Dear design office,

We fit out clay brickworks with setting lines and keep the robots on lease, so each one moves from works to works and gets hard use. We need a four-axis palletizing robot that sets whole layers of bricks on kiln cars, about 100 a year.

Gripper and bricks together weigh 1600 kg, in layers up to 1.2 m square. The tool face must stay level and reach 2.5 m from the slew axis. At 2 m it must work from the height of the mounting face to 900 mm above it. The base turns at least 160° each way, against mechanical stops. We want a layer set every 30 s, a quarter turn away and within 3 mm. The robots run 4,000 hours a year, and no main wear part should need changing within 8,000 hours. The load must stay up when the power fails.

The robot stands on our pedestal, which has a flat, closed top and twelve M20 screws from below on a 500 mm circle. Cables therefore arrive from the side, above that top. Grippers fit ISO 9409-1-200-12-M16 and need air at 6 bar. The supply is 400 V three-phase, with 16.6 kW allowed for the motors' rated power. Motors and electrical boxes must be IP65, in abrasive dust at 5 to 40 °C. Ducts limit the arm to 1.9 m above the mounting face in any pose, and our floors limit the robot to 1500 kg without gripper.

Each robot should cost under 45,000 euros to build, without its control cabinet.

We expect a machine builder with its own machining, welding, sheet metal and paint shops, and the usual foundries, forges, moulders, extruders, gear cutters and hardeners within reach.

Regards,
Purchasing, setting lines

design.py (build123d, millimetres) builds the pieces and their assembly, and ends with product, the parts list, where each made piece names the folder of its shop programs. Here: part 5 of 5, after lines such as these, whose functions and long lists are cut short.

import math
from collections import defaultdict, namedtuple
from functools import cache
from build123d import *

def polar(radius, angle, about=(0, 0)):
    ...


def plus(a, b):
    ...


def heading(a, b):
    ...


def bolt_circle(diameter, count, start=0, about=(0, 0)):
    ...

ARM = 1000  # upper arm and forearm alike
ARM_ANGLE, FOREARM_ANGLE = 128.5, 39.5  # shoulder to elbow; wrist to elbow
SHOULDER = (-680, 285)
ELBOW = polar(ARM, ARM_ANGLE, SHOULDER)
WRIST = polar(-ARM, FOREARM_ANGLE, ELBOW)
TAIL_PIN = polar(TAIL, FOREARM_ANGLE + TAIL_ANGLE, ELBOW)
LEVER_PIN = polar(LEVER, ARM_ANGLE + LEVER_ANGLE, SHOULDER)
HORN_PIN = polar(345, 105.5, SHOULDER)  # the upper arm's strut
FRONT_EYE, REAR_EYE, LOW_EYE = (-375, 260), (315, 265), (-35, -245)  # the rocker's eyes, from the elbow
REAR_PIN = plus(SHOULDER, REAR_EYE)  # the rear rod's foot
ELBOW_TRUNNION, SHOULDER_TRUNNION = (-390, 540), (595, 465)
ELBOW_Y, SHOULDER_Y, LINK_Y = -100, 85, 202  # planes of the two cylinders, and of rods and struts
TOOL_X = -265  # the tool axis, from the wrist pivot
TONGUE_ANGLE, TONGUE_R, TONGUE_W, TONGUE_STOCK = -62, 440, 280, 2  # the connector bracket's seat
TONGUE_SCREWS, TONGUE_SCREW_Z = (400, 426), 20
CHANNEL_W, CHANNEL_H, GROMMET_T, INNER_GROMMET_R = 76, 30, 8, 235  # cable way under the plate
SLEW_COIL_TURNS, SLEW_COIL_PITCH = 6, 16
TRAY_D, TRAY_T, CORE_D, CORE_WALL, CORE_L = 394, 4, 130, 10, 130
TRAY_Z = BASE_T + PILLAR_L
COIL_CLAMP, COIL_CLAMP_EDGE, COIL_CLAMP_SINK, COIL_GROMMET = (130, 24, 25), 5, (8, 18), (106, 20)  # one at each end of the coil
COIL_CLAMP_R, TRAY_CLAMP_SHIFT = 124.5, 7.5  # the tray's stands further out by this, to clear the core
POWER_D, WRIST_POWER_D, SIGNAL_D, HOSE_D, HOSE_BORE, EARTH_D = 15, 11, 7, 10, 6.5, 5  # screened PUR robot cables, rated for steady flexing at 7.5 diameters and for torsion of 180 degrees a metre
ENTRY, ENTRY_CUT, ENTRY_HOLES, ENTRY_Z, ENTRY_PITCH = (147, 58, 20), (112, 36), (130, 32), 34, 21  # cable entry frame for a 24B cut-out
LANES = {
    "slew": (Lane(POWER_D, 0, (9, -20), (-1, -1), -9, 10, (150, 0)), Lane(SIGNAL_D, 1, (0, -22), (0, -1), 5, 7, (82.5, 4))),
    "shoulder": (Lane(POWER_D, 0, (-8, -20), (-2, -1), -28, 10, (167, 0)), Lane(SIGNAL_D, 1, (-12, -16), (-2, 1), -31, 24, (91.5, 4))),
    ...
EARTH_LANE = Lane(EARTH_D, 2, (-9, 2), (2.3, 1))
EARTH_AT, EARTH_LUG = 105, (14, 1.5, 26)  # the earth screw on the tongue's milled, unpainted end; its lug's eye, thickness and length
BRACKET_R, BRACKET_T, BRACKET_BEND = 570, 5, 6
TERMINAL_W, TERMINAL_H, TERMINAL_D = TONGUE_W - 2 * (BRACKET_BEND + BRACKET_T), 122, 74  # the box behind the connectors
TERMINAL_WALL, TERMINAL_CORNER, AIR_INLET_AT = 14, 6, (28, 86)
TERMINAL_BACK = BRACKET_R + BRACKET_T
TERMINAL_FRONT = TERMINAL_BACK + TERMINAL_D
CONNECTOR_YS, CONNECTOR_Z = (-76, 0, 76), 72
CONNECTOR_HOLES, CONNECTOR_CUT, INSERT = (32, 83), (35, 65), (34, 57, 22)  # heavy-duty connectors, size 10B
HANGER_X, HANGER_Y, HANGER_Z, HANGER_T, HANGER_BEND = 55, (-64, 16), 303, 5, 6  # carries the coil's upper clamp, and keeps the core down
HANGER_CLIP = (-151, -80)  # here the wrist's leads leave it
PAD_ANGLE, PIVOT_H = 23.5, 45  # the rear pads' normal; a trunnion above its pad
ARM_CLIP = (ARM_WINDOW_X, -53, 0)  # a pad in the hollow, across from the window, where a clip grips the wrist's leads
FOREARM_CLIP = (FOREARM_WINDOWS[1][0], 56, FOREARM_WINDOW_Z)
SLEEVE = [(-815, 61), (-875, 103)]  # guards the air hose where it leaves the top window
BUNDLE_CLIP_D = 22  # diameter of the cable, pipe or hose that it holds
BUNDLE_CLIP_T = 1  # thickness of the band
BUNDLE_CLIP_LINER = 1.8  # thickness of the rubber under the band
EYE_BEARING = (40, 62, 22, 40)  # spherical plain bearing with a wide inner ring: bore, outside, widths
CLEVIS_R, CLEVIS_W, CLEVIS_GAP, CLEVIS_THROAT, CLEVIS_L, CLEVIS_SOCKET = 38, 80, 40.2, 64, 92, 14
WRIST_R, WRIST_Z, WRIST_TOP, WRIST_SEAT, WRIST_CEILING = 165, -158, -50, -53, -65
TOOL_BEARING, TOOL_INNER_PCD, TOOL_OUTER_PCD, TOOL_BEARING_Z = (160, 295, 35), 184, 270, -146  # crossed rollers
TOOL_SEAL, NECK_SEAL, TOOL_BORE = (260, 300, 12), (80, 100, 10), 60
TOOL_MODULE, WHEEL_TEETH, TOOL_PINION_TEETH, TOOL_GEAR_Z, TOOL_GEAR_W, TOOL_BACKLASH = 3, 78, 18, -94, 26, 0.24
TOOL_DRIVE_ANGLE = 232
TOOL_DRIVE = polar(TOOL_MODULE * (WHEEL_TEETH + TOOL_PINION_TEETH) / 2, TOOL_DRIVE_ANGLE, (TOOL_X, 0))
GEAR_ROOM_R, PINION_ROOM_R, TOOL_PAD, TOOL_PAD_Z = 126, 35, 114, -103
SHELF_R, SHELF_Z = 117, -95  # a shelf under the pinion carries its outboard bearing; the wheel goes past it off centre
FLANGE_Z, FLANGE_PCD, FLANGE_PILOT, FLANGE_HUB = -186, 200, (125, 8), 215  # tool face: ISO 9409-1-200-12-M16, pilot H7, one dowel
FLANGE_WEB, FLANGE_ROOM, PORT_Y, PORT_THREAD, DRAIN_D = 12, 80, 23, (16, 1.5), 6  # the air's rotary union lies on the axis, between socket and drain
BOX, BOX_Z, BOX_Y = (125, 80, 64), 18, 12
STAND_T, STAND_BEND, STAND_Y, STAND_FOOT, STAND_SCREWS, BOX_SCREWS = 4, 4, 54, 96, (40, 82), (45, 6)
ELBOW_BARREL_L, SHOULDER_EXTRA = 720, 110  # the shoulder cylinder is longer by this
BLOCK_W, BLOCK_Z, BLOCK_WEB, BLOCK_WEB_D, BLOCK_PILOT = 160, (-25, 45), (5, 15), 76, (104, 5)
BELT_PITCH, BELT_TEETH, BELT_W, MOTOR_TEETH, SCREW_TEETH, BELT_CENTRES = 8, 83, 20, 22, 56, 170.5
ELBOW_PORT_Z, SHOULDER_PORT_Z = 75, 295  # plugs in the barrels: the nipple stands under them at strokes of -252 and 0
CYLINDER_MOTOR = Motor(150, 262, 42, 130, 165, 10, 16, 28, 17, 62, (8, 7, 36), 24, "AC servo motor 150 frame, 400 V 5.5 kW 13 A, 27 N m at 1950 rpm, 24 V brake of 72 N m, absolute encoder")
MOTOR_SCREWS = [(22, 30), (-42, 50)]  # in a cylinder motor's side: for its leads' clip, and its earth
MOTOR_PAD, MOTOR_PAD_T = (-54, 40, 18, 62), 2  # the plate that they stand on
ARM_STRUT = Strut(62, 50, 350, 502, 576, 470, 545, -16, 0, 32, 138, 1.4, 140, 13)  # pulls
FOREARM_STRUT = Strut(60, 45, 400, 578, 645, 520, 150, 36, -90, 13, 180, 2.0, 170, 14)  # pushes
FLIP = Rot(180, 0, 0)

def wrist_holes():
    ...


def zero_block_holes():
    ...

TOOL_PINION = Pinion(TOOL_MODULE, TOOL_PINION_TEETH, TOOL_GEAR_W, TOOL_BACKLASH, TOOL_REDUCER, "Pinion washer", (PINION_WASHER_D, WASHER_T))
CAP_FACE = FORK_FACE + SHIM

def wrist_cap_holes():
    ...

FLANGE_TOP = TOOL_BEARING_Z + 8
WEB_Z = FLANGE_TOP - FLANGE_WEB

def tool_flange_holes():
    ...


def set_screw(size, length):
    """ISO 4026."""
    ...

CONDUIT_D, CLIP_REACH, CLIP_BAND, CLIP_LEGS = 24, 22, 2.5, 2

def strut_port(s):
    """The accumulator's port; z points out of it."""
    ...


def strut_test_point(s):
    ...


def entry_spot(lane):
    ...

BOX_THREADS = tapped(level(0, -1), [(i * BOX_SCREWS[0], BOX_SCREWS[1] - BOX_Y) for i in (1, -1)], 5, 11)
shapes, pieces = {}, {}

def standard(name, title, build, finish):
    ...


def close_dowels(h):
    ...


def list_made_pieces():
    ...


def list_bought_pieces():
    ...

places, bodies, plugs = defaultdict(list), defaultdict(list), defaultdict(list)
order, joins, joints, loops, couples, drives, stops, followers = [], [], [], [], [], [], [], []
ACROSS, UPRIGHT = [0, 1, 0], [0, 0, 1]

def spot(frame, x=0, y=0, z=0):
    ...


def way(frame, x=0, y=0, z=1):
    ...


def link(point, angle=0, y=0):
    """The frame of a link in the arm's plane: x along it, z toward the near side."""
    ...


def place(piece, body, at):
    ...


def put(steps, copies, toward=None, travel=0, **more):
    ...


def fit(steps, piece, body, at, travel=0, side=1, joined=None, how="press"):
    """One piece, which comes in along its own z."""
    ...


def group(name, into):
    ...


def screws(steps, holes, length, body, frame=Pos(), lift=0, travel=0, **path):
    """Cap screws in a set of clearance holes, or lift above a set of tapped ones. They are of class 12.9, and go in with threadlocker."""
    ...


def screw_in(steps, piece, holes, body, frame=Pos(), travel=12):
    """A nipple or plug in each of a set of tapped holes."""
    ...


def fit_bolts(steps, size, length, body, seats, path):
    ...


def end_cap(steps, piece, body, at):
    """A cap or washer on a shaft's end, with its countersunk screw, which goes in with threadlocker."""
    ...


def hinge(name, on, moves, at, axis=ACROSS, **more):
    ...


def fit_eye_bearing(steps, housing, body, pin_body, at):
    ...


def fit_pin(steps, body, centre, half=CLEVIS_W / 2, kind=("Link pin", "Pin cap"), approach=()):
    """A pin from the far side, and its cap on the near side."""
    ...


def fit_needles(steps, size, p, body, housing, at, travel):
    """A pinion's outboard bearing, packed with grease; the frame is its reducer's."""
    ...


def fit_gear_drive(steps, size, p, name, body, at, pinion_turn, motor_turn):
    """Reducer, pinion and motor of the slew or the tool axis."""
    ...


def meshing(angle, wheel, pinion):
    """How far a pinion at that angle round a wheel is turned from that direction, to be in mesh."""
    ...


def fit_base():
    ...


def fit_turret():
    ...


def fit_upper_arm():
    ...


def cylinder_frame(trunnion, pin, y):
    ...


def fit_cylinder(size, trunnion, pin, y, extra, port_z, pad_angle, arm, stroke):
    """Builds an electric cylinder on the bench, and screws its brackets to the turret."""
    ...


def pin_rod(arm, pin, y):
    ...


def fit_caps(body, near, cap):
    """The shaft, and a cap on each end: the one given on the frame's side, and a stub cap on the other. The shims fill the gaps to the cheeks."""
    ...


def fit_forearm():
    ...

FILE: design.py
def fit_wrist():
    frame, own, holes = Pos(WRIST[0], 0, WRIST[1]), group("wrist", order), wrist_holes()
    axis = frame * Pos(TOOL_X, 0, 0)
    housing = fit(own, "Wrist housing", "wrist", frame)
    fit_eye_bearing(own, housing, "wrist", "front rod", link(plus(WRIST, FRONT_EYE), 0, LINK_Y) * FLIP)
    screw_in(own, "Grease nipple", holes["nipples"], "wrist", frame)
    screw_in(own, "Relief valve", holes["relief"], "wrist", frame)
    at = frame * Pos(*TOOL_DRIVE, WRIST_SEAT) * Rot(0, 0, TOOL_DRIVE_ANGLE)
    fit_needles(own, "Tool", TOOL_PINION, "wrist", housing, at, 70)
    wheel = put(own, [place("Tool wheel", "flange", axis)], path=[way(at, (SHELF_R - GEAR_ROOM_R) / 2, 0, 0), [0, 0, -115]])
    bearing = axis * Pos(0, 0, TOOL_BEARING_Z)
    put(own, [place("Tool bearing outer ring", "wrist", bearing), place("Tool bearing inner ring", "flange", bearing)], [0, 0, -1], 60)
    screws(own, holes["bearing"], 40, "wrist", frame, lift=TOOL_BEARING[2] - 11)
    fit(own, "Flange seal", "wrist", bearing * FLIP, 20, joined=housing)
    fit(own, "Tool flange", "flange", axis, 40, -1)
    screws(own, tool_flange_holes()["bearing"], 90, "flange", axis)
    for piece, y in (("Air coupling", 0), ("Tool socket", -PORT_Y)):
        fit(own, piece, "flange", axis * Pos(0, y, WEB_Z) * FLIP, 45)
    fit(own, "Neck seal", "wrist", axis * Pos(0, 0, WRIST_SEAT - NECK_SEAL[2]), 20, joined=housing)
    hinge("wrist pitch", "forearm", "wrist", spot(frame))
    hinge("tool", "wrist", "flange", spot(bearing), UPRIGHT, range=[-360, 360])
    gear, by = fit_gear_drive(own, "Tool", TOOL_PINION, "tool", "wrist", at, meshing(TOOL_DRIVE_ANGLE, WHEEL_TEETH, TOOL_PINION_TEETH), 180)
    couples.append({"follows": "tool pinion", "drive": "tool", "ratio": -WHEEL_TEETH / TOOL_PINION_TEETH, "between": [gear, wheel]})
    drives.append({"joint": "tool", "by": by, "rated": 930, "peak": 2000, "speed": 70, "brake": True})  # 6 N m x 173 x 0.9; the driver holds the peak to what the gearbox bears
    stand, box = group("signal box", own), axis * Pos(0, BOX_Y, BOX_Z)
    fit(stand, "Box stand", "wrist", axis)
    fit(stand, "Signal box", "wrist", box, 20)
    screws(stand, BOX_THREADS, 12, "wrist", box, lift=STAND_T)
    put(own, ["@signal box"], UPRIGHT, 40)
    screws(own, holes["stand"], 16, "wrist", frame, lift=STAND_T)
    put(order, ["@wrist"], way(link(WRIST, FOREARM_ANGLE), -1, 0, 0), 200)
    fit_caps("wrist", link(WRIST), "Wrist cap")
    cap = link(WRIST) * Pos(0, 0, CAP_FACE)
    screws(order, wrist_cap_holes()["shaft"], 35, "wrist", cap)
    screw_in(order, "Grease nipple", wrist_cap_holes()["nipple"], "wrist", cap)
    screw_in(order, standard("Set screw M8x8", "ISO4026 M8x8", lambda: set_screw(8, 8), "blackened steel"), wrist_cap_holes()["plug"], "wrist", cap)  # with sealing threadlocker


def fit_rod(body, start, end, on, to, side):
    frame, own = link(start, heading(start, end), LINK_Y), group(body, order)
    tube = fit(own, "Rod tube", body, frame * Pos(CLEVIS_L - CLEVIS_SOCKET, 0, 0) * Rot(0, 90, 0))
    for at in (frame, frame * Pos(ARM, 0, 0) * Rot(0, 0, 180)):
        joins.append([put(own, [place("Fork", body, at)], way(at, -1, 0, 0), 25), tube, "weld"])  # a MIG fillet all round
    put(order, [f"@{body}"], way(frame, 0, side, 0), 150)
    for point in (start, end):
        fit_pin(order, body, link(point, 0, LINK_Y))
    hinge(body, on, body, spot(frame))
    loops.append({"between": [body, to], "at": spot(frame, ARM), "axis": ACROSS})


def fit_strut(size, s, start, end, y, on, to, swing):
    """The eye goes onto its stub first; then the fork swings into place for its pin."""
    body, frame = f"{size.lower()} strut", link(start, heading(start, end), y)
    eye, own, out = frame * Pos(math.dist(start, end), 0, 0), group(body, order), [0, math.copysign(1, y), 0]
    put(own, [place(f"{size} strut barrel", body, frame), place(f"{size} strut gland", body, frame), place(f"{size} strut rod", f"{body} rod", eye), place(f"{size} strut ball", to, eye)])
    fit(own, f"{size} accumulator", body, frame * strut_port(s), 20)
    fit(own, "Test coupling", body, frame * strut_test_point(s), 12)
    put(order, [f"@{body}"], out, 150, turn={"at": spot(eye), "axis": ACROSS, "angle": swing})
    fit_pin(order, body, frame, approach=[way(frame, 0, -95, 0), [0, -340, 0]] if y < 0 else ())
    end_cap(order, "Pin cap", to, eye * (FLIP if y > 0 else Pos()) * Pos(0, 0, EYE_BEARING[3] / 2))
    hinge(body, on, body, spot(frame))
    joints.append({"name": f"{body} stroke", "type": "slide", "on": body, "moves": f"{body} rod", "at": spot(frame, s.gland), "axis": way(frame, 1, 0, 0)})
    loops.append({"between": [f"{body} rod", to], "at": spot(eye), "axis": ACROSS})


def hang_weight():
    at = Pos(WRIST[0] + TOOL_X, 0, WRIST[1] + FLANGE_Z)
    fit(order, "Test weight", "flange", at, 40, -1)
    seats = [at * Pos(*p, -14) * FLIP for p in bolt_circle(FLANGE_PCD, 12, 15)]
    fit_bolts(order, 16, 35, "flange", seats, lambda seat: [[0, 0, -37], [3.5 * v for v in tuple(seat.position - at.position)[:2]] + [0]])
    return spot(at)


# ---- Cables: from the connectors under the base plate, up through the slewing ring, and on to each motor
DARK, ORANGE, GREY, GREEN_YELLOW = "black rubber", "#e0552f plastic", "#70727a plastic", "#9bb52c plastic"


def run(body, points, frame=Pos(), shift=(0, 0, 0)):
    return [(body, spot(frame * Pos(shift), *p)) for p in points]


def ahead(points, k):
    """The way that a lead runs at one of its points."""
    before, at, after = (Vector(points[i][1]) for i in (max(k - 1, 0), k, min(k + 1, len(points) - 1)))
    return sum((v / v.dot(v) for v in (at - before, after - at) if v.length), Vector()).normalized()


def cable(d, finish, *runs):
    points = [p for points in runs for p in points]
    return {"d": d, "finish": finish, "through": [[body, at, [round(v, 3) for v in ahead(points, k)]] for k, (body, at) in enumerate(points)]}

def from_connector(lane):
    """From a connector's terminals, or from the air inlet, across the terminal box and out through the entry frame.
    In the box a lead's sheath is stripped and its cores fan out; it is drawn whole."""
    (y, z), wall = entry_spot(lane), TERMINAL_W / 2
    if lane.contact:
        end = Vector(TERMINAL_FRONT - INSERT[2], CONNECTOR_YS[lane.connector] + lane.contact[0], CONNECTOR_Z + lane.contact[1])
        inside = [tuple(end), (TERMINAL_BACK + 0.6 * (end.X - TERMINAL_BACK), y + 0.27 * (end.Y - y), z + 0.27 * (end.Z - z))]
    else:
        r, high = TERMINAL_BACK + AIR_INLET_AT[0], AIR_INLET_AT[1]
        inside = [(r, wall - FLANGE_WEB - 6, high), (r, wall - 50, high), (r + 5, y + 50, high + 10), (r + 5, y + 14, z + 38), (r - 8, y + 1, z + 10)]
    return [*inside, *((r, y, z) for r in (BRACKET_R, BRACKET_R - ENTRY[2] + 4, BRACKET_R - ENTRY[2]))]


def under_lobe(lane, across, height):
    """From the entry frame down under the sweep of the turret's lobe."""
    (y, z), r = entry_spot(lane), BRACKET_R - ENTRY[2]
    return [(r - 27, y + 0.15 * (across - y), (z + height) / 2), (r - 56, (y + across) / 2, height + 0.05 * (z - height))]


def eased(t):
    """From 0 to 1 as t goes from 0 to 1, level at both ends."""
    return (1 - math.cos(math.pi * min(max(t, 0), 1))) / 2


def slew_coil(lane):
    """From the tray's clamp to the hanger's. The first turn climbs onto the tray's clamp, and the last half turn hangs from the hanger's.
    The band's woven sleeve, in which each lead has a loose pocket, isn't drawn."""
    (r, up), step, points = lane.band, COIL_CLAMP[2] - SLEW_COIL_PITCH, []
    low, high = (z + COIL_GROMMET[1] / 2 + up for z in (TRAY_Z + TRAY_T, HANGER_Z + HANGER_T))
    lift = high - low - step - SLEW_COIL_TURNS * SLEW_COIL_PITCH
    for angle in range(0, 360 * SLEW_COIL_TURNS + 1, 30):
        turns = angle / 360
        first, last = eased(turns), eased(2 * (turns - SLEW_COIL_TURNS) + 1)
        points.append((*polar(r + TRAY_CLAMP_SHIFT * (1 - first), -angle), low + SLEW_COIL_PITCH * turns + step * first + lift * last))
    return [*((r + TRAY_CLAMP_SHIFT, y, low) for y in (COIL_CLAMP[1], GROMMET_T)), *points, (r, -GROMMET_T, high)]


def trunk(name, k):
    """From the connectors along the channel, up the well and the coil, and out over the hanger's shelf."""
    lane, rs = LANES[name][k], (TONGUE_R, TONGUE_R - GROMMET_T, INNER_GROMMET_R, INNER_GROMMET_R - GROMMET_T)
    floor = [*from_connector(lane), *under_lobe(lane, lane.across, lane.height), *((r, lane.across, lane.height) for r in rs), (FLARE_AT[0] - lane.across / 2, FLARE_AT[1] + 0.9 * lane.across, lane.height + 1)]
    well, coil = [(*polar(r, angle), z) for (r, z), angle in zip(IN_WELL[name][k], WELL_ANGLES)], slew_coil(lane)
    return run("base", floor, Rot(0, 0, TONGUE_ANGLE)) + run("base", well + coil[: len(coil) // 2]) + run("turret", coil[len(coil) // 2 :] + ON_SHELF[name][k])


def earth_lead():
    """From the earth contact of a power connector to the base plate's earth screw."""
    r, y, z = TONGUE_R + (EARTH_D + 1) / 2, EARTH_AT - EARTH_LUG[2], TONGUE_SCREW_Z
    return cable(EARTH_D, GREEN_YELLOW, run("base", [*from_connector(EARTH_LANE), *under_lobe(EARTH_LANE, y - 31, z), (r + 30, y - 31, z), (r + 7, y - 20, z), (r, y, z)], Rot(0, 0, TONGUE_ANGLE)))


# In the well the leads stand still. They climb round the tray's pillars (radius and height at each angle), and are laced to them; the lacing isn't drawn
FLARE_AT, WELL_ANGLES = (135, -30), (240, 190, 140, 90, 45)
IN_WELL = {
    "slew": ([(93, 22), (92, 81), (90, 140), (108, 175), (147, 180)], [(86, 11), (86, 50), (85, 108), (86, 127), (92, 169)]),
    "shoulder": ([(112, 16), (109, 72), (107, 141), (125, 177), (164, 178)], [(114, 28), (90, 97), (70, 132), (76, 159), (97, 177)]),
    "elbow": ([(73, 22), (82, 64), (81, 124), (93, 163), (130, 178)], [(68, 35), (70, 67), (75, 103), (81, 119), (108, 156)]),
    "tool": ([(81, 41), (71, 79), (70, 112), (96, 146), (117, 167)], [(70, 43), (61, 73), (60, 106), (73, 125), (97, 156)]),
    "gripper": ([(93, 35), (73, 92), (59, 115), (72, 136), (87, 162)], [(104, 29), (75, 115), (64, 124), (82, 148), (107, 173)]),
}
ON_SHELF = {
    "slew": ([(135, -73, 325), (51, -145, 355), (-21, -180, 316), (-35, -200, 282), (-25, -230, 237)], [(53, -70, 336), (-17, -134, 332), (-48, -205, 268)]),
    "shoulder": ([(179, -45, 315), (209, -71, 305), (248, -79, 291), (309, -67, 270), (358, -67, 260)], [(125, -61, 335), (191, -71, 332), (285, -59, 299), (355, -66, 276)]),
    "elbow": ([(83, -97, 317), (-27, -117, 317), (-164, -113, 316)], [(55, -82, 332), (-25, -133, 324), (-165, -127, 312)]),
    "tool": ([(74, -86, 315), (-31, -96, 317)], [(49, -67, 314), (-30, -66, 312)]),
    "gripper": ([(51, -60, 321), (-29, -72, 330)], [(62, -79, 314), (-32, -74, 321)]),
}
SLEW_WAY = [(-14, -248, 224), (20, -290, 222), (68, -312, 272), (80, -332, 380)]
SHOULDER_WAY = [(415, -90, 252), (520, -105, 243), (645, -80, 320), (708, -70, 450)]
SHOULDER_LOOP = [(134, 105, -104), (108, 156, -62)]  # in the cylinder's frame
TO_WINDOW = [(-300, -115, 270)]
ELBOW_WAY = [(-400, -135, 260), (-464, -201, 248), (-519, -237, 267), (-547, -233, 325), (-535, -238, 385), (-475, -245, 445), (-390, -245, 490)]
ELBOW_LOOP = [(138, 45, -62), (124, 112, -66), (102, 156, -38)]
# The wrist's leads are gripped at the hanger and by a clip in each arm, and each joint has slack of its own between them: a sag in the turret
# for the shoulder, whose shaft they pass round; a meander in the upper arm for the elbow; and one in the forearm, with a loop on the housing, for the wrist
TO_FOOT = [(-217, -82, 301), (-252, -87, 269), (-280, -93, 233), (-326, -98, 193), (-396, -92, 175), (-462, -70, 192), (-520, -44, 234)]
IN_FOOT = [(-70, -70, 40), (0, -58, 38), (50, -46, 32), (115, -30, 20), (190, -28, 6)]
IN_UPPER_ARM = [(325, -28, 30), (385, -12, 92), (450, 0, 60), (505, 0, -55), (575, 0, -92), (640, 0, -35), (700, 0, 45), (770, 2, 25), (850, 0, 0)]
ROUND_ELBOW_SHAFT = [(-8, -80, 0), (-27, -42, 0), (-45, -19, 0), (-92, 12, 0), (-200, 30, 5)]
IN_FOREARM = [(-410, 36, 28), (-470, 24, 32), (-565, 16, -34), (-660, 12, 30), (-730, 14, 8)]
OVER_WRIST_SHAFT = [(-880, 14, 0), (-955, 34, 0), (-1005, 48, 0), (-1055, 42, 0)]
OUT_OF_FOREARM = [(SLEEVE[0][0] + 20, SLEEVE[0][1] - 14), *SLEEVE, (SLEEVE[1][0] - 10, SLEEVE[1][1] + 7)]
TOOL_LOOP = [(-115, -22, -24), (-168, -38, -36), (-222, -56, -32), (-272, -62, 0)]  # from the wrist pivot, as are the next
BOX_LOOP = [(-115, 8, -25), (-140, 30, 20), (-140, 30, 90), (-175, 20, 140), (-230, BOX_Y, 148)]
HOSE_LOOP = [(-50, 0, 182), (-130, 12, 206), (-215, 30, 220), (-310, 50, 208), (-390, 55, 155), (-410, 45, 75), (-375, 22, 12), (-310, 5, -6)]
COIL_R, COIL_TURNS, COIL_Z = 21, 5, (-62, -110)  # the tool lead is coiled round the hose, and opens and closes with the flange's turns


def through_clip(at, way):
    x, y, z = at
    return [(x + way * dx, y - math.copysign(BUNDLE_CLIP_D / 2 + BUNDLE_CLIP_LINER + BUNDLE_CLIP_T, y), z) for dx in (-8, 8)]


def to_wrist(name, which, end=()):
    """Through the turret and both arms in a bundle of four; where they cross a joint they share a braided sleeve, which isn't drawn."""
    middle = run("turret", through_clip((0, 0, 0), -1), Pos(*HANGER_CLIP, HANGER_Z + HANGER_T) * Rot(-90, 0, 0)) + run("turret", TO_FOOT)
    middle += run("upper arm", [*IN_FOOT, *through_clip(ARM_CLIP, 1), *IN_UPPER_ARM], link(SHOULDER, ARM_ANGLE))
    middle += run("forearm", [*ROUND_ELBOW_SHAFT, *through_clip(FOREARM_CLIP, -1), *IN_FOREARM, *end], link(ELBOW, FOREARM_ANGLE))
    (aside, inward), points = LANES[name][which].strand, []
    for k, (body, at) in enumerate(middle):
        normal = ahead(middle, k).cross(Vector(ACROSS)).normalized()
        points.append((body, [round(v, 3) for v in Vector(at) + normal * inward + ahead(middle, k).cross(normal) * aside]))
    return trunk(name, which) + points


def to_port(y, *above):
    return run("flange", [(TOOL_X, y, FLANGE_TOP + z) for z in (*above, 6)], Pos(WRIST[0], 0, WRIST[1]))


def to_motor(name, frame, loop, k):
    """Round the belt housing, and through the clip on the motor's side."""
    clip = [(CYLINDER_MOTOR.frame / 2 + MOTOR_PAD_T + CONDUIT_D / 2 + CLIP_BAND, BELT_CENTRES + MOTOR_SCREWS[0][0] - CLIP_REACH + 11 * k - 3.5, BLOCK_Z[0] + MOTOR_SCREWS[0][1] + z) for z in (-9, 9)]
    return run(f"{name} barrel", loop, frame, (0, 9 * k, -8 * k)) + run(f"{name} barrel", clip, frame) + plugs[name][k]


def harness():
    leads, wrist = [], lambda *points, shift=(0, 0, 0): run("wrist", points, Pos(WRIST[0], 0, WRIST[1]), shift)
    on_forearm = lambda points: run("forearm", [(x, y, 0) for x, y in points], link(ELBOW, FOREARM_ANGLE))
    shoulder, elbow = cylinder_frame(SHOULDER_TRUNNION, LEVER_PIN, SHOULDER_Y), cylinder_frame(ELBOW_TRUNNION, TAIL_PIN, ELBOW_Y)
    for k, d in enumerate((POWER_D, SIGNAL_D)):
        leads.append(cable(d, DARK, trunk("slew", k), run("turret", SLEW_WAY, shift=(-13 * k, 0, 0)), plugs["slew"][k]))
        leads.append(cable(d, DARK, trunk("shoulder", k), run("turret", SHOULDER_WAY, shift=(0, 7 * k, 11 * k)), to_motor("shoulder", shoulder, SHOULDER_LOOP, k)))
        leads.append(cable(d, DARK, trunk("elbow", k), run("turret", TO_WINDOW, shift=(0, -7 * k, -10 * k)), run("turret", ELBOW_WAY, shift=(11 * k - 3.5, 0, 0)), to_motor("elbow", elbow, ELBOW_LOOP, k)))
    box_top, box_side = BOX_Z + BOX[2] + 10, TOOL_X + BOX[0] / 2 + 14
    count = 6 * COIL_TURNS
    coil = [(*polar(COIL_R, 270 - 60 * k, (TOOL_X, 0)), COIL_Z[0] + (COIL_Z[1] - COIL_Z[0]) * k / (count - 1)) for k in range(count)]
    return leads + [
        *(cable(lane.d, DARK, to_wrist("tool", k, OVER_WRIST_SHAFT), wrist(*TOOL_LOOP, shift=(-4 * k, 11 * k, 0)), plugs["tool"][k]) for k, lane in enumerate(LANES["tool"])),
        cable(SIGNAL_D, GREY, to_wrist("gripper", 0, OVER_WRIST_SHAFT), wrist(*BOX_LOOP, (TOOL_X, BOX_Y, box_top + 14), (TOOL_X, BOX_Y, box_top))),
        cable(HOSE_D, ORANGE, to_wrist("gripper", 1), on_forearm(OUT_OF_FOREARM), wrist(*HOSE_LOOP, (TOOL_X - 10, 1, -24), (TOOL_X, 0, -58), (TOOL_X, 0, FLANGE_TOP + 26)), to_port(0)),
        cable(SIGNAL_D, ORANGE, wrist((box_side, BOX_Y - 18, BOX_Z + 24), (box_side + 10, BOX_Y - 18, BOX_Z + 24), (box_side + 34, -7, BOX_Z + 12), (box_side + 36, -6, -6), (box_side + 6, -4, -20), (TOOL_X + 52, -6, -28), (TOOL_X + 22, -13, -48), *coil), to_port(-PORT_Y)),
        earth_lead(),
        cable(HOSE_D + 6, DARK, on_forearm(SLEEVE)),
    ]


def copies(piece):
    return [at * shapes[piece] for at in places[piece]]


if __name__ == "__main__":
    list_made_pieces()
    list_bought_pieces()
    fit_base()
    fit_turret()
    fit_upper_arm()
    # Each stroke swings its arm through 90 degrees. The controller also keeps the arms 50 to 145 degrees apart, so each has its
    # whole stroke only with the other's partly made: "after" stands for that limit
    fit_cylinder("Shoulder", SHOULDER_TRUNNION, LEVER_PIN, SHOULDER_Y, SHOULDER_EXTRA, SHOULDER_PORT_Z, PAD_ANGLE, "upper arm", {"range": [-220, 255], "after": {"elbow stroke": -100}})
    pin_rod("upper arm", LEVER_PIN, SHOULDER_Y)
    fit_cylinder("Elbow", ELBOW_TRUNNION, TAIL_PIN, ELBOW_Y, 0, ELBOW_PORT_Z, 90, "forearm", {"range": [-252, 208], "after": {"shoulder stroke": 40}})
    fit_forearm()
    fit_wrist()
    fit_rod("rear rod", REAR_PIN, plus(ELBOW, REAR_EYE), "turret", "rocker", -1)
    fit_rod("front rod", plus(ELBOW, FRONT_EYE), plus(WRIST, FRONT_EYE), "rocker", "wrist", -1)
    fit_strut("Arm", ARM_STRUT, HORN_PIN, ELBOW, -LINK_Y, "turret", "upper arm", -12)
    fit_strut("Forearm", FOREARM_STRUT, plus(ELBOW, LOW_EYE), WRIST, LINK_Y, "rocker", "wrist", 12)
    tool_point = hang_weight()

    assembly = Compound(children=[
        *copies("Base plate"),  # Base plate
        *copies("Cable grommet"),  # Cable grommet
        *copies("Hanger grommet"),  # Hanger grommet
        *copies("Connector bracket"),  # Connector bracket
        *copies("Terminal box"),  # Terminal box
        *copies("Stop slider"),  # Stop slider
        *copies("Slew buffer"),  # Slew buffer
        *copies("Fold buffer"),  # Fold buffer
        *copies("Cable hanger"),  # Cable hanger
        *copies("Coil tray"),  # Coil tray
        *copies("Coil pillar"),  # Coil pillar
        *copies("Coil core"),  # Coil core
        *copies("Coil clamp"),  # Coil clamp
        *copies("Zero block"),  # Zero block
        *copies("Turret"),  # Turret
        *copies("Drive flange"),  # Drive flange
        *copies("Slew pinion"),  # Slew pinion
        *copies("Shoulder trunnion"),  # Shoulder trunnion
        *copies("Shoulder cap"),  # Shoulder cap
        *copies("Trunnion shim"),  # Trunnion shim
        *copies("Upper arm"),  # Upper arm
        *copies("Forearm"),  # Forearm
        *copies("Rocker"),  # Rocker
        *copies("Wrist housing"),  # Wrist housing
        *copies("Pivot shaft"),  # Pivot shaft
        *copies("Wrist cap"),  # Wrist cap
        *copies("Stub cap"),  # Stub cap
        *copies("Rocker cap"),  # Rocker cap
        *copies("Rocker plate"),  # Rocker plate
        *copies("Cap shim"),  # Cap shim
        *copies("Journal shim"),  # Journal shim
        *copies("Link pin"),  # Link pin
        *copies("Rod pin"),  # Rod pin
        *copies("Pin cap"),  # Pin cap
        *copies("Rod pin cap"),  # Rod pin cap
        *copies("End washer"),  # End washer
        *copies("Pinion washer"),  # Pinion washer
        *copies("Fork"),  # Fork
        *copies("Rod tube"),  # Rod tube
        *copies("Tool flange"),  # Tool flange
        *copies("Tool wheel"),  # Tool wheel
        *copies("Tool pinion"),  # Tool pinion
        *copies("Box stand"),  # Box stand
        *copies("Elbow barrel"),  # Elbow barrel
        *copies("Shoulder barrel"),  # Shoulder barrel
        *copies("Piston"),  # Piston
        *copies("Tip guide"),  # Tip guide
        *copies("Stop ring"),  # Stop ring
        *copies("Stop tube"),  # Stop tube
        *copies("Buffer seat"),  # Buffer seat
        *copies("Tension block"),  # Tension block
        *copies("Bearing block"),  # Bearing block
        *copies("Front cap"),  # Front cap
        *copies("Belt housing"),  # Belt housing
        *copies("Belt cover"),  # Belt cover
        *copies("Cylinder bracket"),  # Cylinder bracket
        *copies("Elbow rod"),  # Elbow rod
        *copies("Shoulder rod"),  # Shoulder rod
        *copies("Slewing outer ring"),  # Slewing outer ring
        *copies("Slewing inner ring"),  # Slewing inner ring
        *copies("Tool bearing outer ring"),  # Tool bearing outer ring
        *copies("Tool bearing inner ring"),  # Tool bearing inner ring
        *copies("Foot seal"),  # Foot seal
        *copies("Rod wiper"),  # Rod wiper
        *copies("Eye bearing ring"),  # Eye bearing ring
        *copies("Eye bearing ball"),  # Eye bearing ball
        *copies("Rod end"),  # Rod end
        *copies("Rod end ball"),  # Rod end ball
        *copies("Trunnion bush"),  # Trunnion bush
        *copies("Rod bush"),  # Rod bush
        *copies("Guide band"),  # Guide band
        *copies("Piston key"),  # Piston key
        *copies("Breather"),  # Breather
        *copies("Relief valve"),  # Relief valve
        *copies("Lock nut"),  # Lock nut
        *copies("Motor pulley"),  # Motor pulley
        *copies("Screw pulley"),  # Screw pulley
        *copies("Timing belt"),  # Timing belt
        *copies("Connector base"),  # Connector base
        *copies("Connector hood"),  # Connector hood
        *copies("Signal connector base"),  # Signal connector base
        *copies("Signal connector hood"),  # Signal connector hood
        *copies("Entry frame"),  # Entry frame
        *copies("Earth lug"),  # Earth lug
        *copies("Signal box"),  # Signal box
        *copies("Tool socket"),  # Tool socket
        *copies("Air coupling"),  # Air coupling
        *copies("Air inlet"),  # Air inlet
        *copies("Lifting eye"),  # Lifting eye
        *copies("Cable clip"),  # Cable clip
        *copies("Bundle clip"),  # Bundle clip
        *copies("Bundle clip liner"),  # Bundle clip liner
        *copies("Grease nipple"),  # Grease nipple
        *copies("Trunnion nipple"),  # Trunnion nipple
        *copies("Funnel nipple"),  # Funnel nipple
        *copies("Port plug"),  # Port plug
        *copies("Access plug"),  # Access plug
        *copies("Test coupling"),  # Test coupling
        *copies("Slew needle bearing"),  # Slew needle bearing
        *copies("Tool needle bearing"),  # Tool needle bearing
        *copies("Test weight"),  # Test weight
        *copies("Shoulder bearing cup"),  # Shoulder bearing cup
        *copies("Shoulder bearing cone"),  # Shoulder bearing cone
        *copies("Pivot bearing cup"),  # Pivot bearing cup
        *copies("Pivot bearing cone"),  # Pivot bearing cone
        *copies("Thrust bearing cup"),  # Thrust bearing cup
        *copies("Thrust bearing cone"),  # Thrust bearing cone
        *copies("Shoulder seal"),  # Shoulder seal
        *copies("Pivot seal"),  # Pivot seal
        *copies("Inner seal"),  # Inner seal
        *copies("Thrust seal"),  # Thrust seal
        *copies("Flange seal"),  # Flange seal
        *copies("Neck seal"),  # Neck seal
        *copies("Elbow ball screw"),  # Elbow ball screw
        *copies("Elbow ball nut"),  # Elbow ball nut
        *copies("Shoulder ball screw"),  # Shoulder ball screw
        *copies("Shoulder ball nut"),  # Shoulder ball nut
        *copies("Cylinder motor"),  # Cylinder motor
        *copies("Cylinder motor rotor"),  # Cylinder motor rotor
        *copies("Cylinder motor brake"),  # Cylinder motor brake
        *copies("Cylinder motor encoder"),  # Cylinder motor encoder
        *copies("Cylinder motor cap"),  # Cylinder motor cap
        *copies("Slew motor"),  # Slew motor
        *copies("Slew motor rotor"),  # Slew motor rotor
        *copies("Slew motor brake"),  # Slew motor brake
        *copies("Slew motor encoder"),  # Slew motor encoder
        *copies("Slew motor cap"),  # Slew motor cap
        *copies("Tool motor"),  # Tool motor
        *copies("Tool motor rotor"),  # Tool motor rotor
        *copies("Tool motor brake"),  # Tool motor brake
        *copies("Tool motor encoder"),  # Tool motor encoder
        *copies("Tool motor cap"),  # Tool motor cap
        *copies("Slew reducer foot"),  # Slew reducer foot
        *copies("Slew reducer case"),  # Slew reducer case
        *copies("Slew reducer output"),  # Slew reducer output
        *copies("Slew reducer input"),  # Slew reducer input
        *copies("Tool reducer foot"),  # Tool reducer foot
        *copies("Tool reducer case"),  # Tool reducer case
        *copies("Tool reducer output"),  # Tool reducer output
        *copies("Tool reducer input"),  # Tool reducer input
        *copies("Angle plug"),  # Angle plug
        *copies("Arm strut barrel"),  # Arm strut barrel
        *copies("Arm strut gland"),  # Arm strut gland
        *copies("Arm strut rod"),  # Arm strut rod
        *copies("Arm strut ball"),  # Arm strut ball
        *copies("Arm accumulator"),  # Arm accumulator
        *copies("Forearm strut barrel"),  # Forearm strut barrel
        *copies("Forearm strut gland"),  # Forearm strut gland
        *copies("Forearm strut rod"),  # Forearm strut rod
        *copies("Forearm strut ball"),  # Forearm strut ball
        *copies("Forearm accumulator"),  # Forearm accumulator
        *copies("Key 6x6x22"),  # Key 6x6x22
        *copies("Key 6x6x32"),  # Key 6x6x32
        *copies("Key 8x7x36"),  # Key 8x7x36
        *copies("Washer M10"),  # Washer M10
        *copies("Nut M10"),  # Nut M10
        *copies("Thin nut M10"),  # Thin nut M10
        *copies("Dowel"),  # Dowel
        *copies("Dowel 6x20"),  # Dowel 6x20
        *copies("Dowel 10x30"),  # Dowel 10x30
        *copies("Dowel 16x40"),  # Dowel 16x40
        *copies("Bolt M10x25"),  # Bolt M10x25
        *copies("Bolt M16x35"),  # Bolt M16x35
        *copies("Sunk screw M8x20"),  # Sunk screw M8x20
        *copies("Sunk screw M10x25"),  # Sunk screw M10x25
        *copies("Set screw M8x8"),  # Set screw M8x8
        *copies("Screw M4x12"),  # Screw M4x12
        *copies("Screw M5x12"),  # Screw M5x12
        *copies("Screw M5x16"),  # Screw M5x16
        *copies("Screw M5x25"),  # Screw M5x25
        *copies("Screw M6x8"),  # Screw M6x8
        *copies("Screw M6x12"),  # Screw M6x12
        *copies("Screw M6x30"),  # Screw M6x30
        *copies("Screw M8x10"),  # Screw M8x10
        *copies("Screw M8x16"),  # Screw M8x16
        *copies("Screw M8x30"),  # Screw M8x30
        *copies("Screw M8x45"),  # Screw M8x45
        *copies("Screw M8x55"),  # Screw M8x55
        *copies("Screw M10x20"),  # Screw M10x20
        *copies("Screw M10x30"),  # Screw M10x30
        *copies("Screw M10x35"),  # Screw M10x35
        *copies("Screw M10x40"),  # Screw M10x40
        *copies("Screw M10x50"),  # Screw M10x50
        *copies("Screw M10x90"),  # Screw M10x90
        *copies("Screw M10x100"),  # Screw M10x100
        *copies("Screw M10x130"),  # Screw M10x130
        *copies("Screw M10x140"),  # Screw M10x140
        *copies("Screw M16x40"),  # Screw M16x40
        *copies("Screw M16x45"),  # Screw M16x45
        *copies("Screw M16x70"),  # Screw M16x70
        *copies("Screw M16x100"),  # Screw M16x100
    ])

    product = {
        "name": "Palletizing robot, 1600 kg",
        "yearly": 100,
        "pieces": pieces,
        "bodies": dict(bodies),
        "joins": joins,
        "tolerances": {
            "Zero block": close_dowels(zero_block_holes()["dowels"]),
            "together": [["Turret", piece] for piece in ("Drive flange", "Shoulder trunnion", "Shoulder cap")],  # each is marked, and stays with its turret
        },
        "joints": joints,
        "loops": loops,
        "couples": couples,
        "stops": stops,
        "followers": followers,
        "drives": drives,
        "tools": [{"on": "Tool flange-1", "at": tool_point, "payload_kg": 1600}],
        "order": order,  # the leads are drawn in as the links go together, and the accumulators are charged last
        # The controller stands in a cabinet of its own: four servo drivers, their brake outputs, and the stop circuit, whose button
        # has the drivers brake at their peak, then opens the mains contactor and the brake supply. Its leads end at the three connectors.
        # There each driver has its circuit breaker, and each 24 V rail its fuse. The drivers allow their peak current for 3 s, which
        # plugs and cores bear; they stop the robot when a holding current leaves its band, which shows a strut that has lost pressure.
        # Each motor is earthed by a core of its screened power cable, and the base plate by a lead and screw of its own.
        # Rail          source                      load                                                     cable
        # 400 V 3 ph    slew driver, 21 A peak      slew motor, 3.8 kW, 10 A                                 power, 4 x 4 + 2 x 1 mm2
        # 400 V 3 ph    shoulder driver, 39 A peak  shoulder motor, 5.5 kW, 13 A                             power, 4 x 4 + 2 x 1 mm2
        # 400 V 3 ph    elbow driver, 39 A peak     elbow motor, 5.5 kW, 13 A                                power, 4 x 4 + 2 x 1 mm2
        # 400 V 3 ph    tool driver, 11 A peak      tool motor, 1.8 kW, 5 A                                  power, 4 x 1.5 + 2 x 0.5 mm2
        # 24 V 5 A      each driver's brake output  four holding brakes, 1 A each, applied without power     the pair in each power cable
        # 5 V 0.3 A     each driver's encoder port  four absolute encoders                                   one screened signal cable each
        # 24 V 2 A      the cabinet's I/O card      terminal box on the wrist, for the gripper's valves      grey signal cable, then the tool lead
        # air, 6 bar    the plant, at the inlet     the gripper, through the rotary union on the tool axis   hose 10 x 6.5
        "cables": harness(),
        "show": [
            {"move": {"shoulder stroke": -110, "elbow stroke": -150}, "seconds": 1.2},
            {"move": {"slew": 60, "tool": -90, "shoulder stroke": -20}, "seconds": 1.4},
            {"move": {"shoulder stroke": 140, "elbow stroke": -20}, "seconds": 1.3},
            {"move": {"shoulder stroke": 0, "elbow stroke": -130}, "seconds": 1.2},
            {"move": {"slew": 0, "tool": 0, "shoulder stroke": 0, "elbow stroke": 0}, "seconds": 1.4},
        ],
        # It is bolted to the user's pedestal, inside a fenced cell whose gate is in the stop circuit
        "stands": False,
        "mounted": ["Base plate-1"],
        # Lids, covers, caps, plugs and flanges are bedded on liquid sealant, which isn't drawn
        "spec": {"grams": 1_300_000, "volts": 400, "watts": 16_600, "ip": 65},
    }
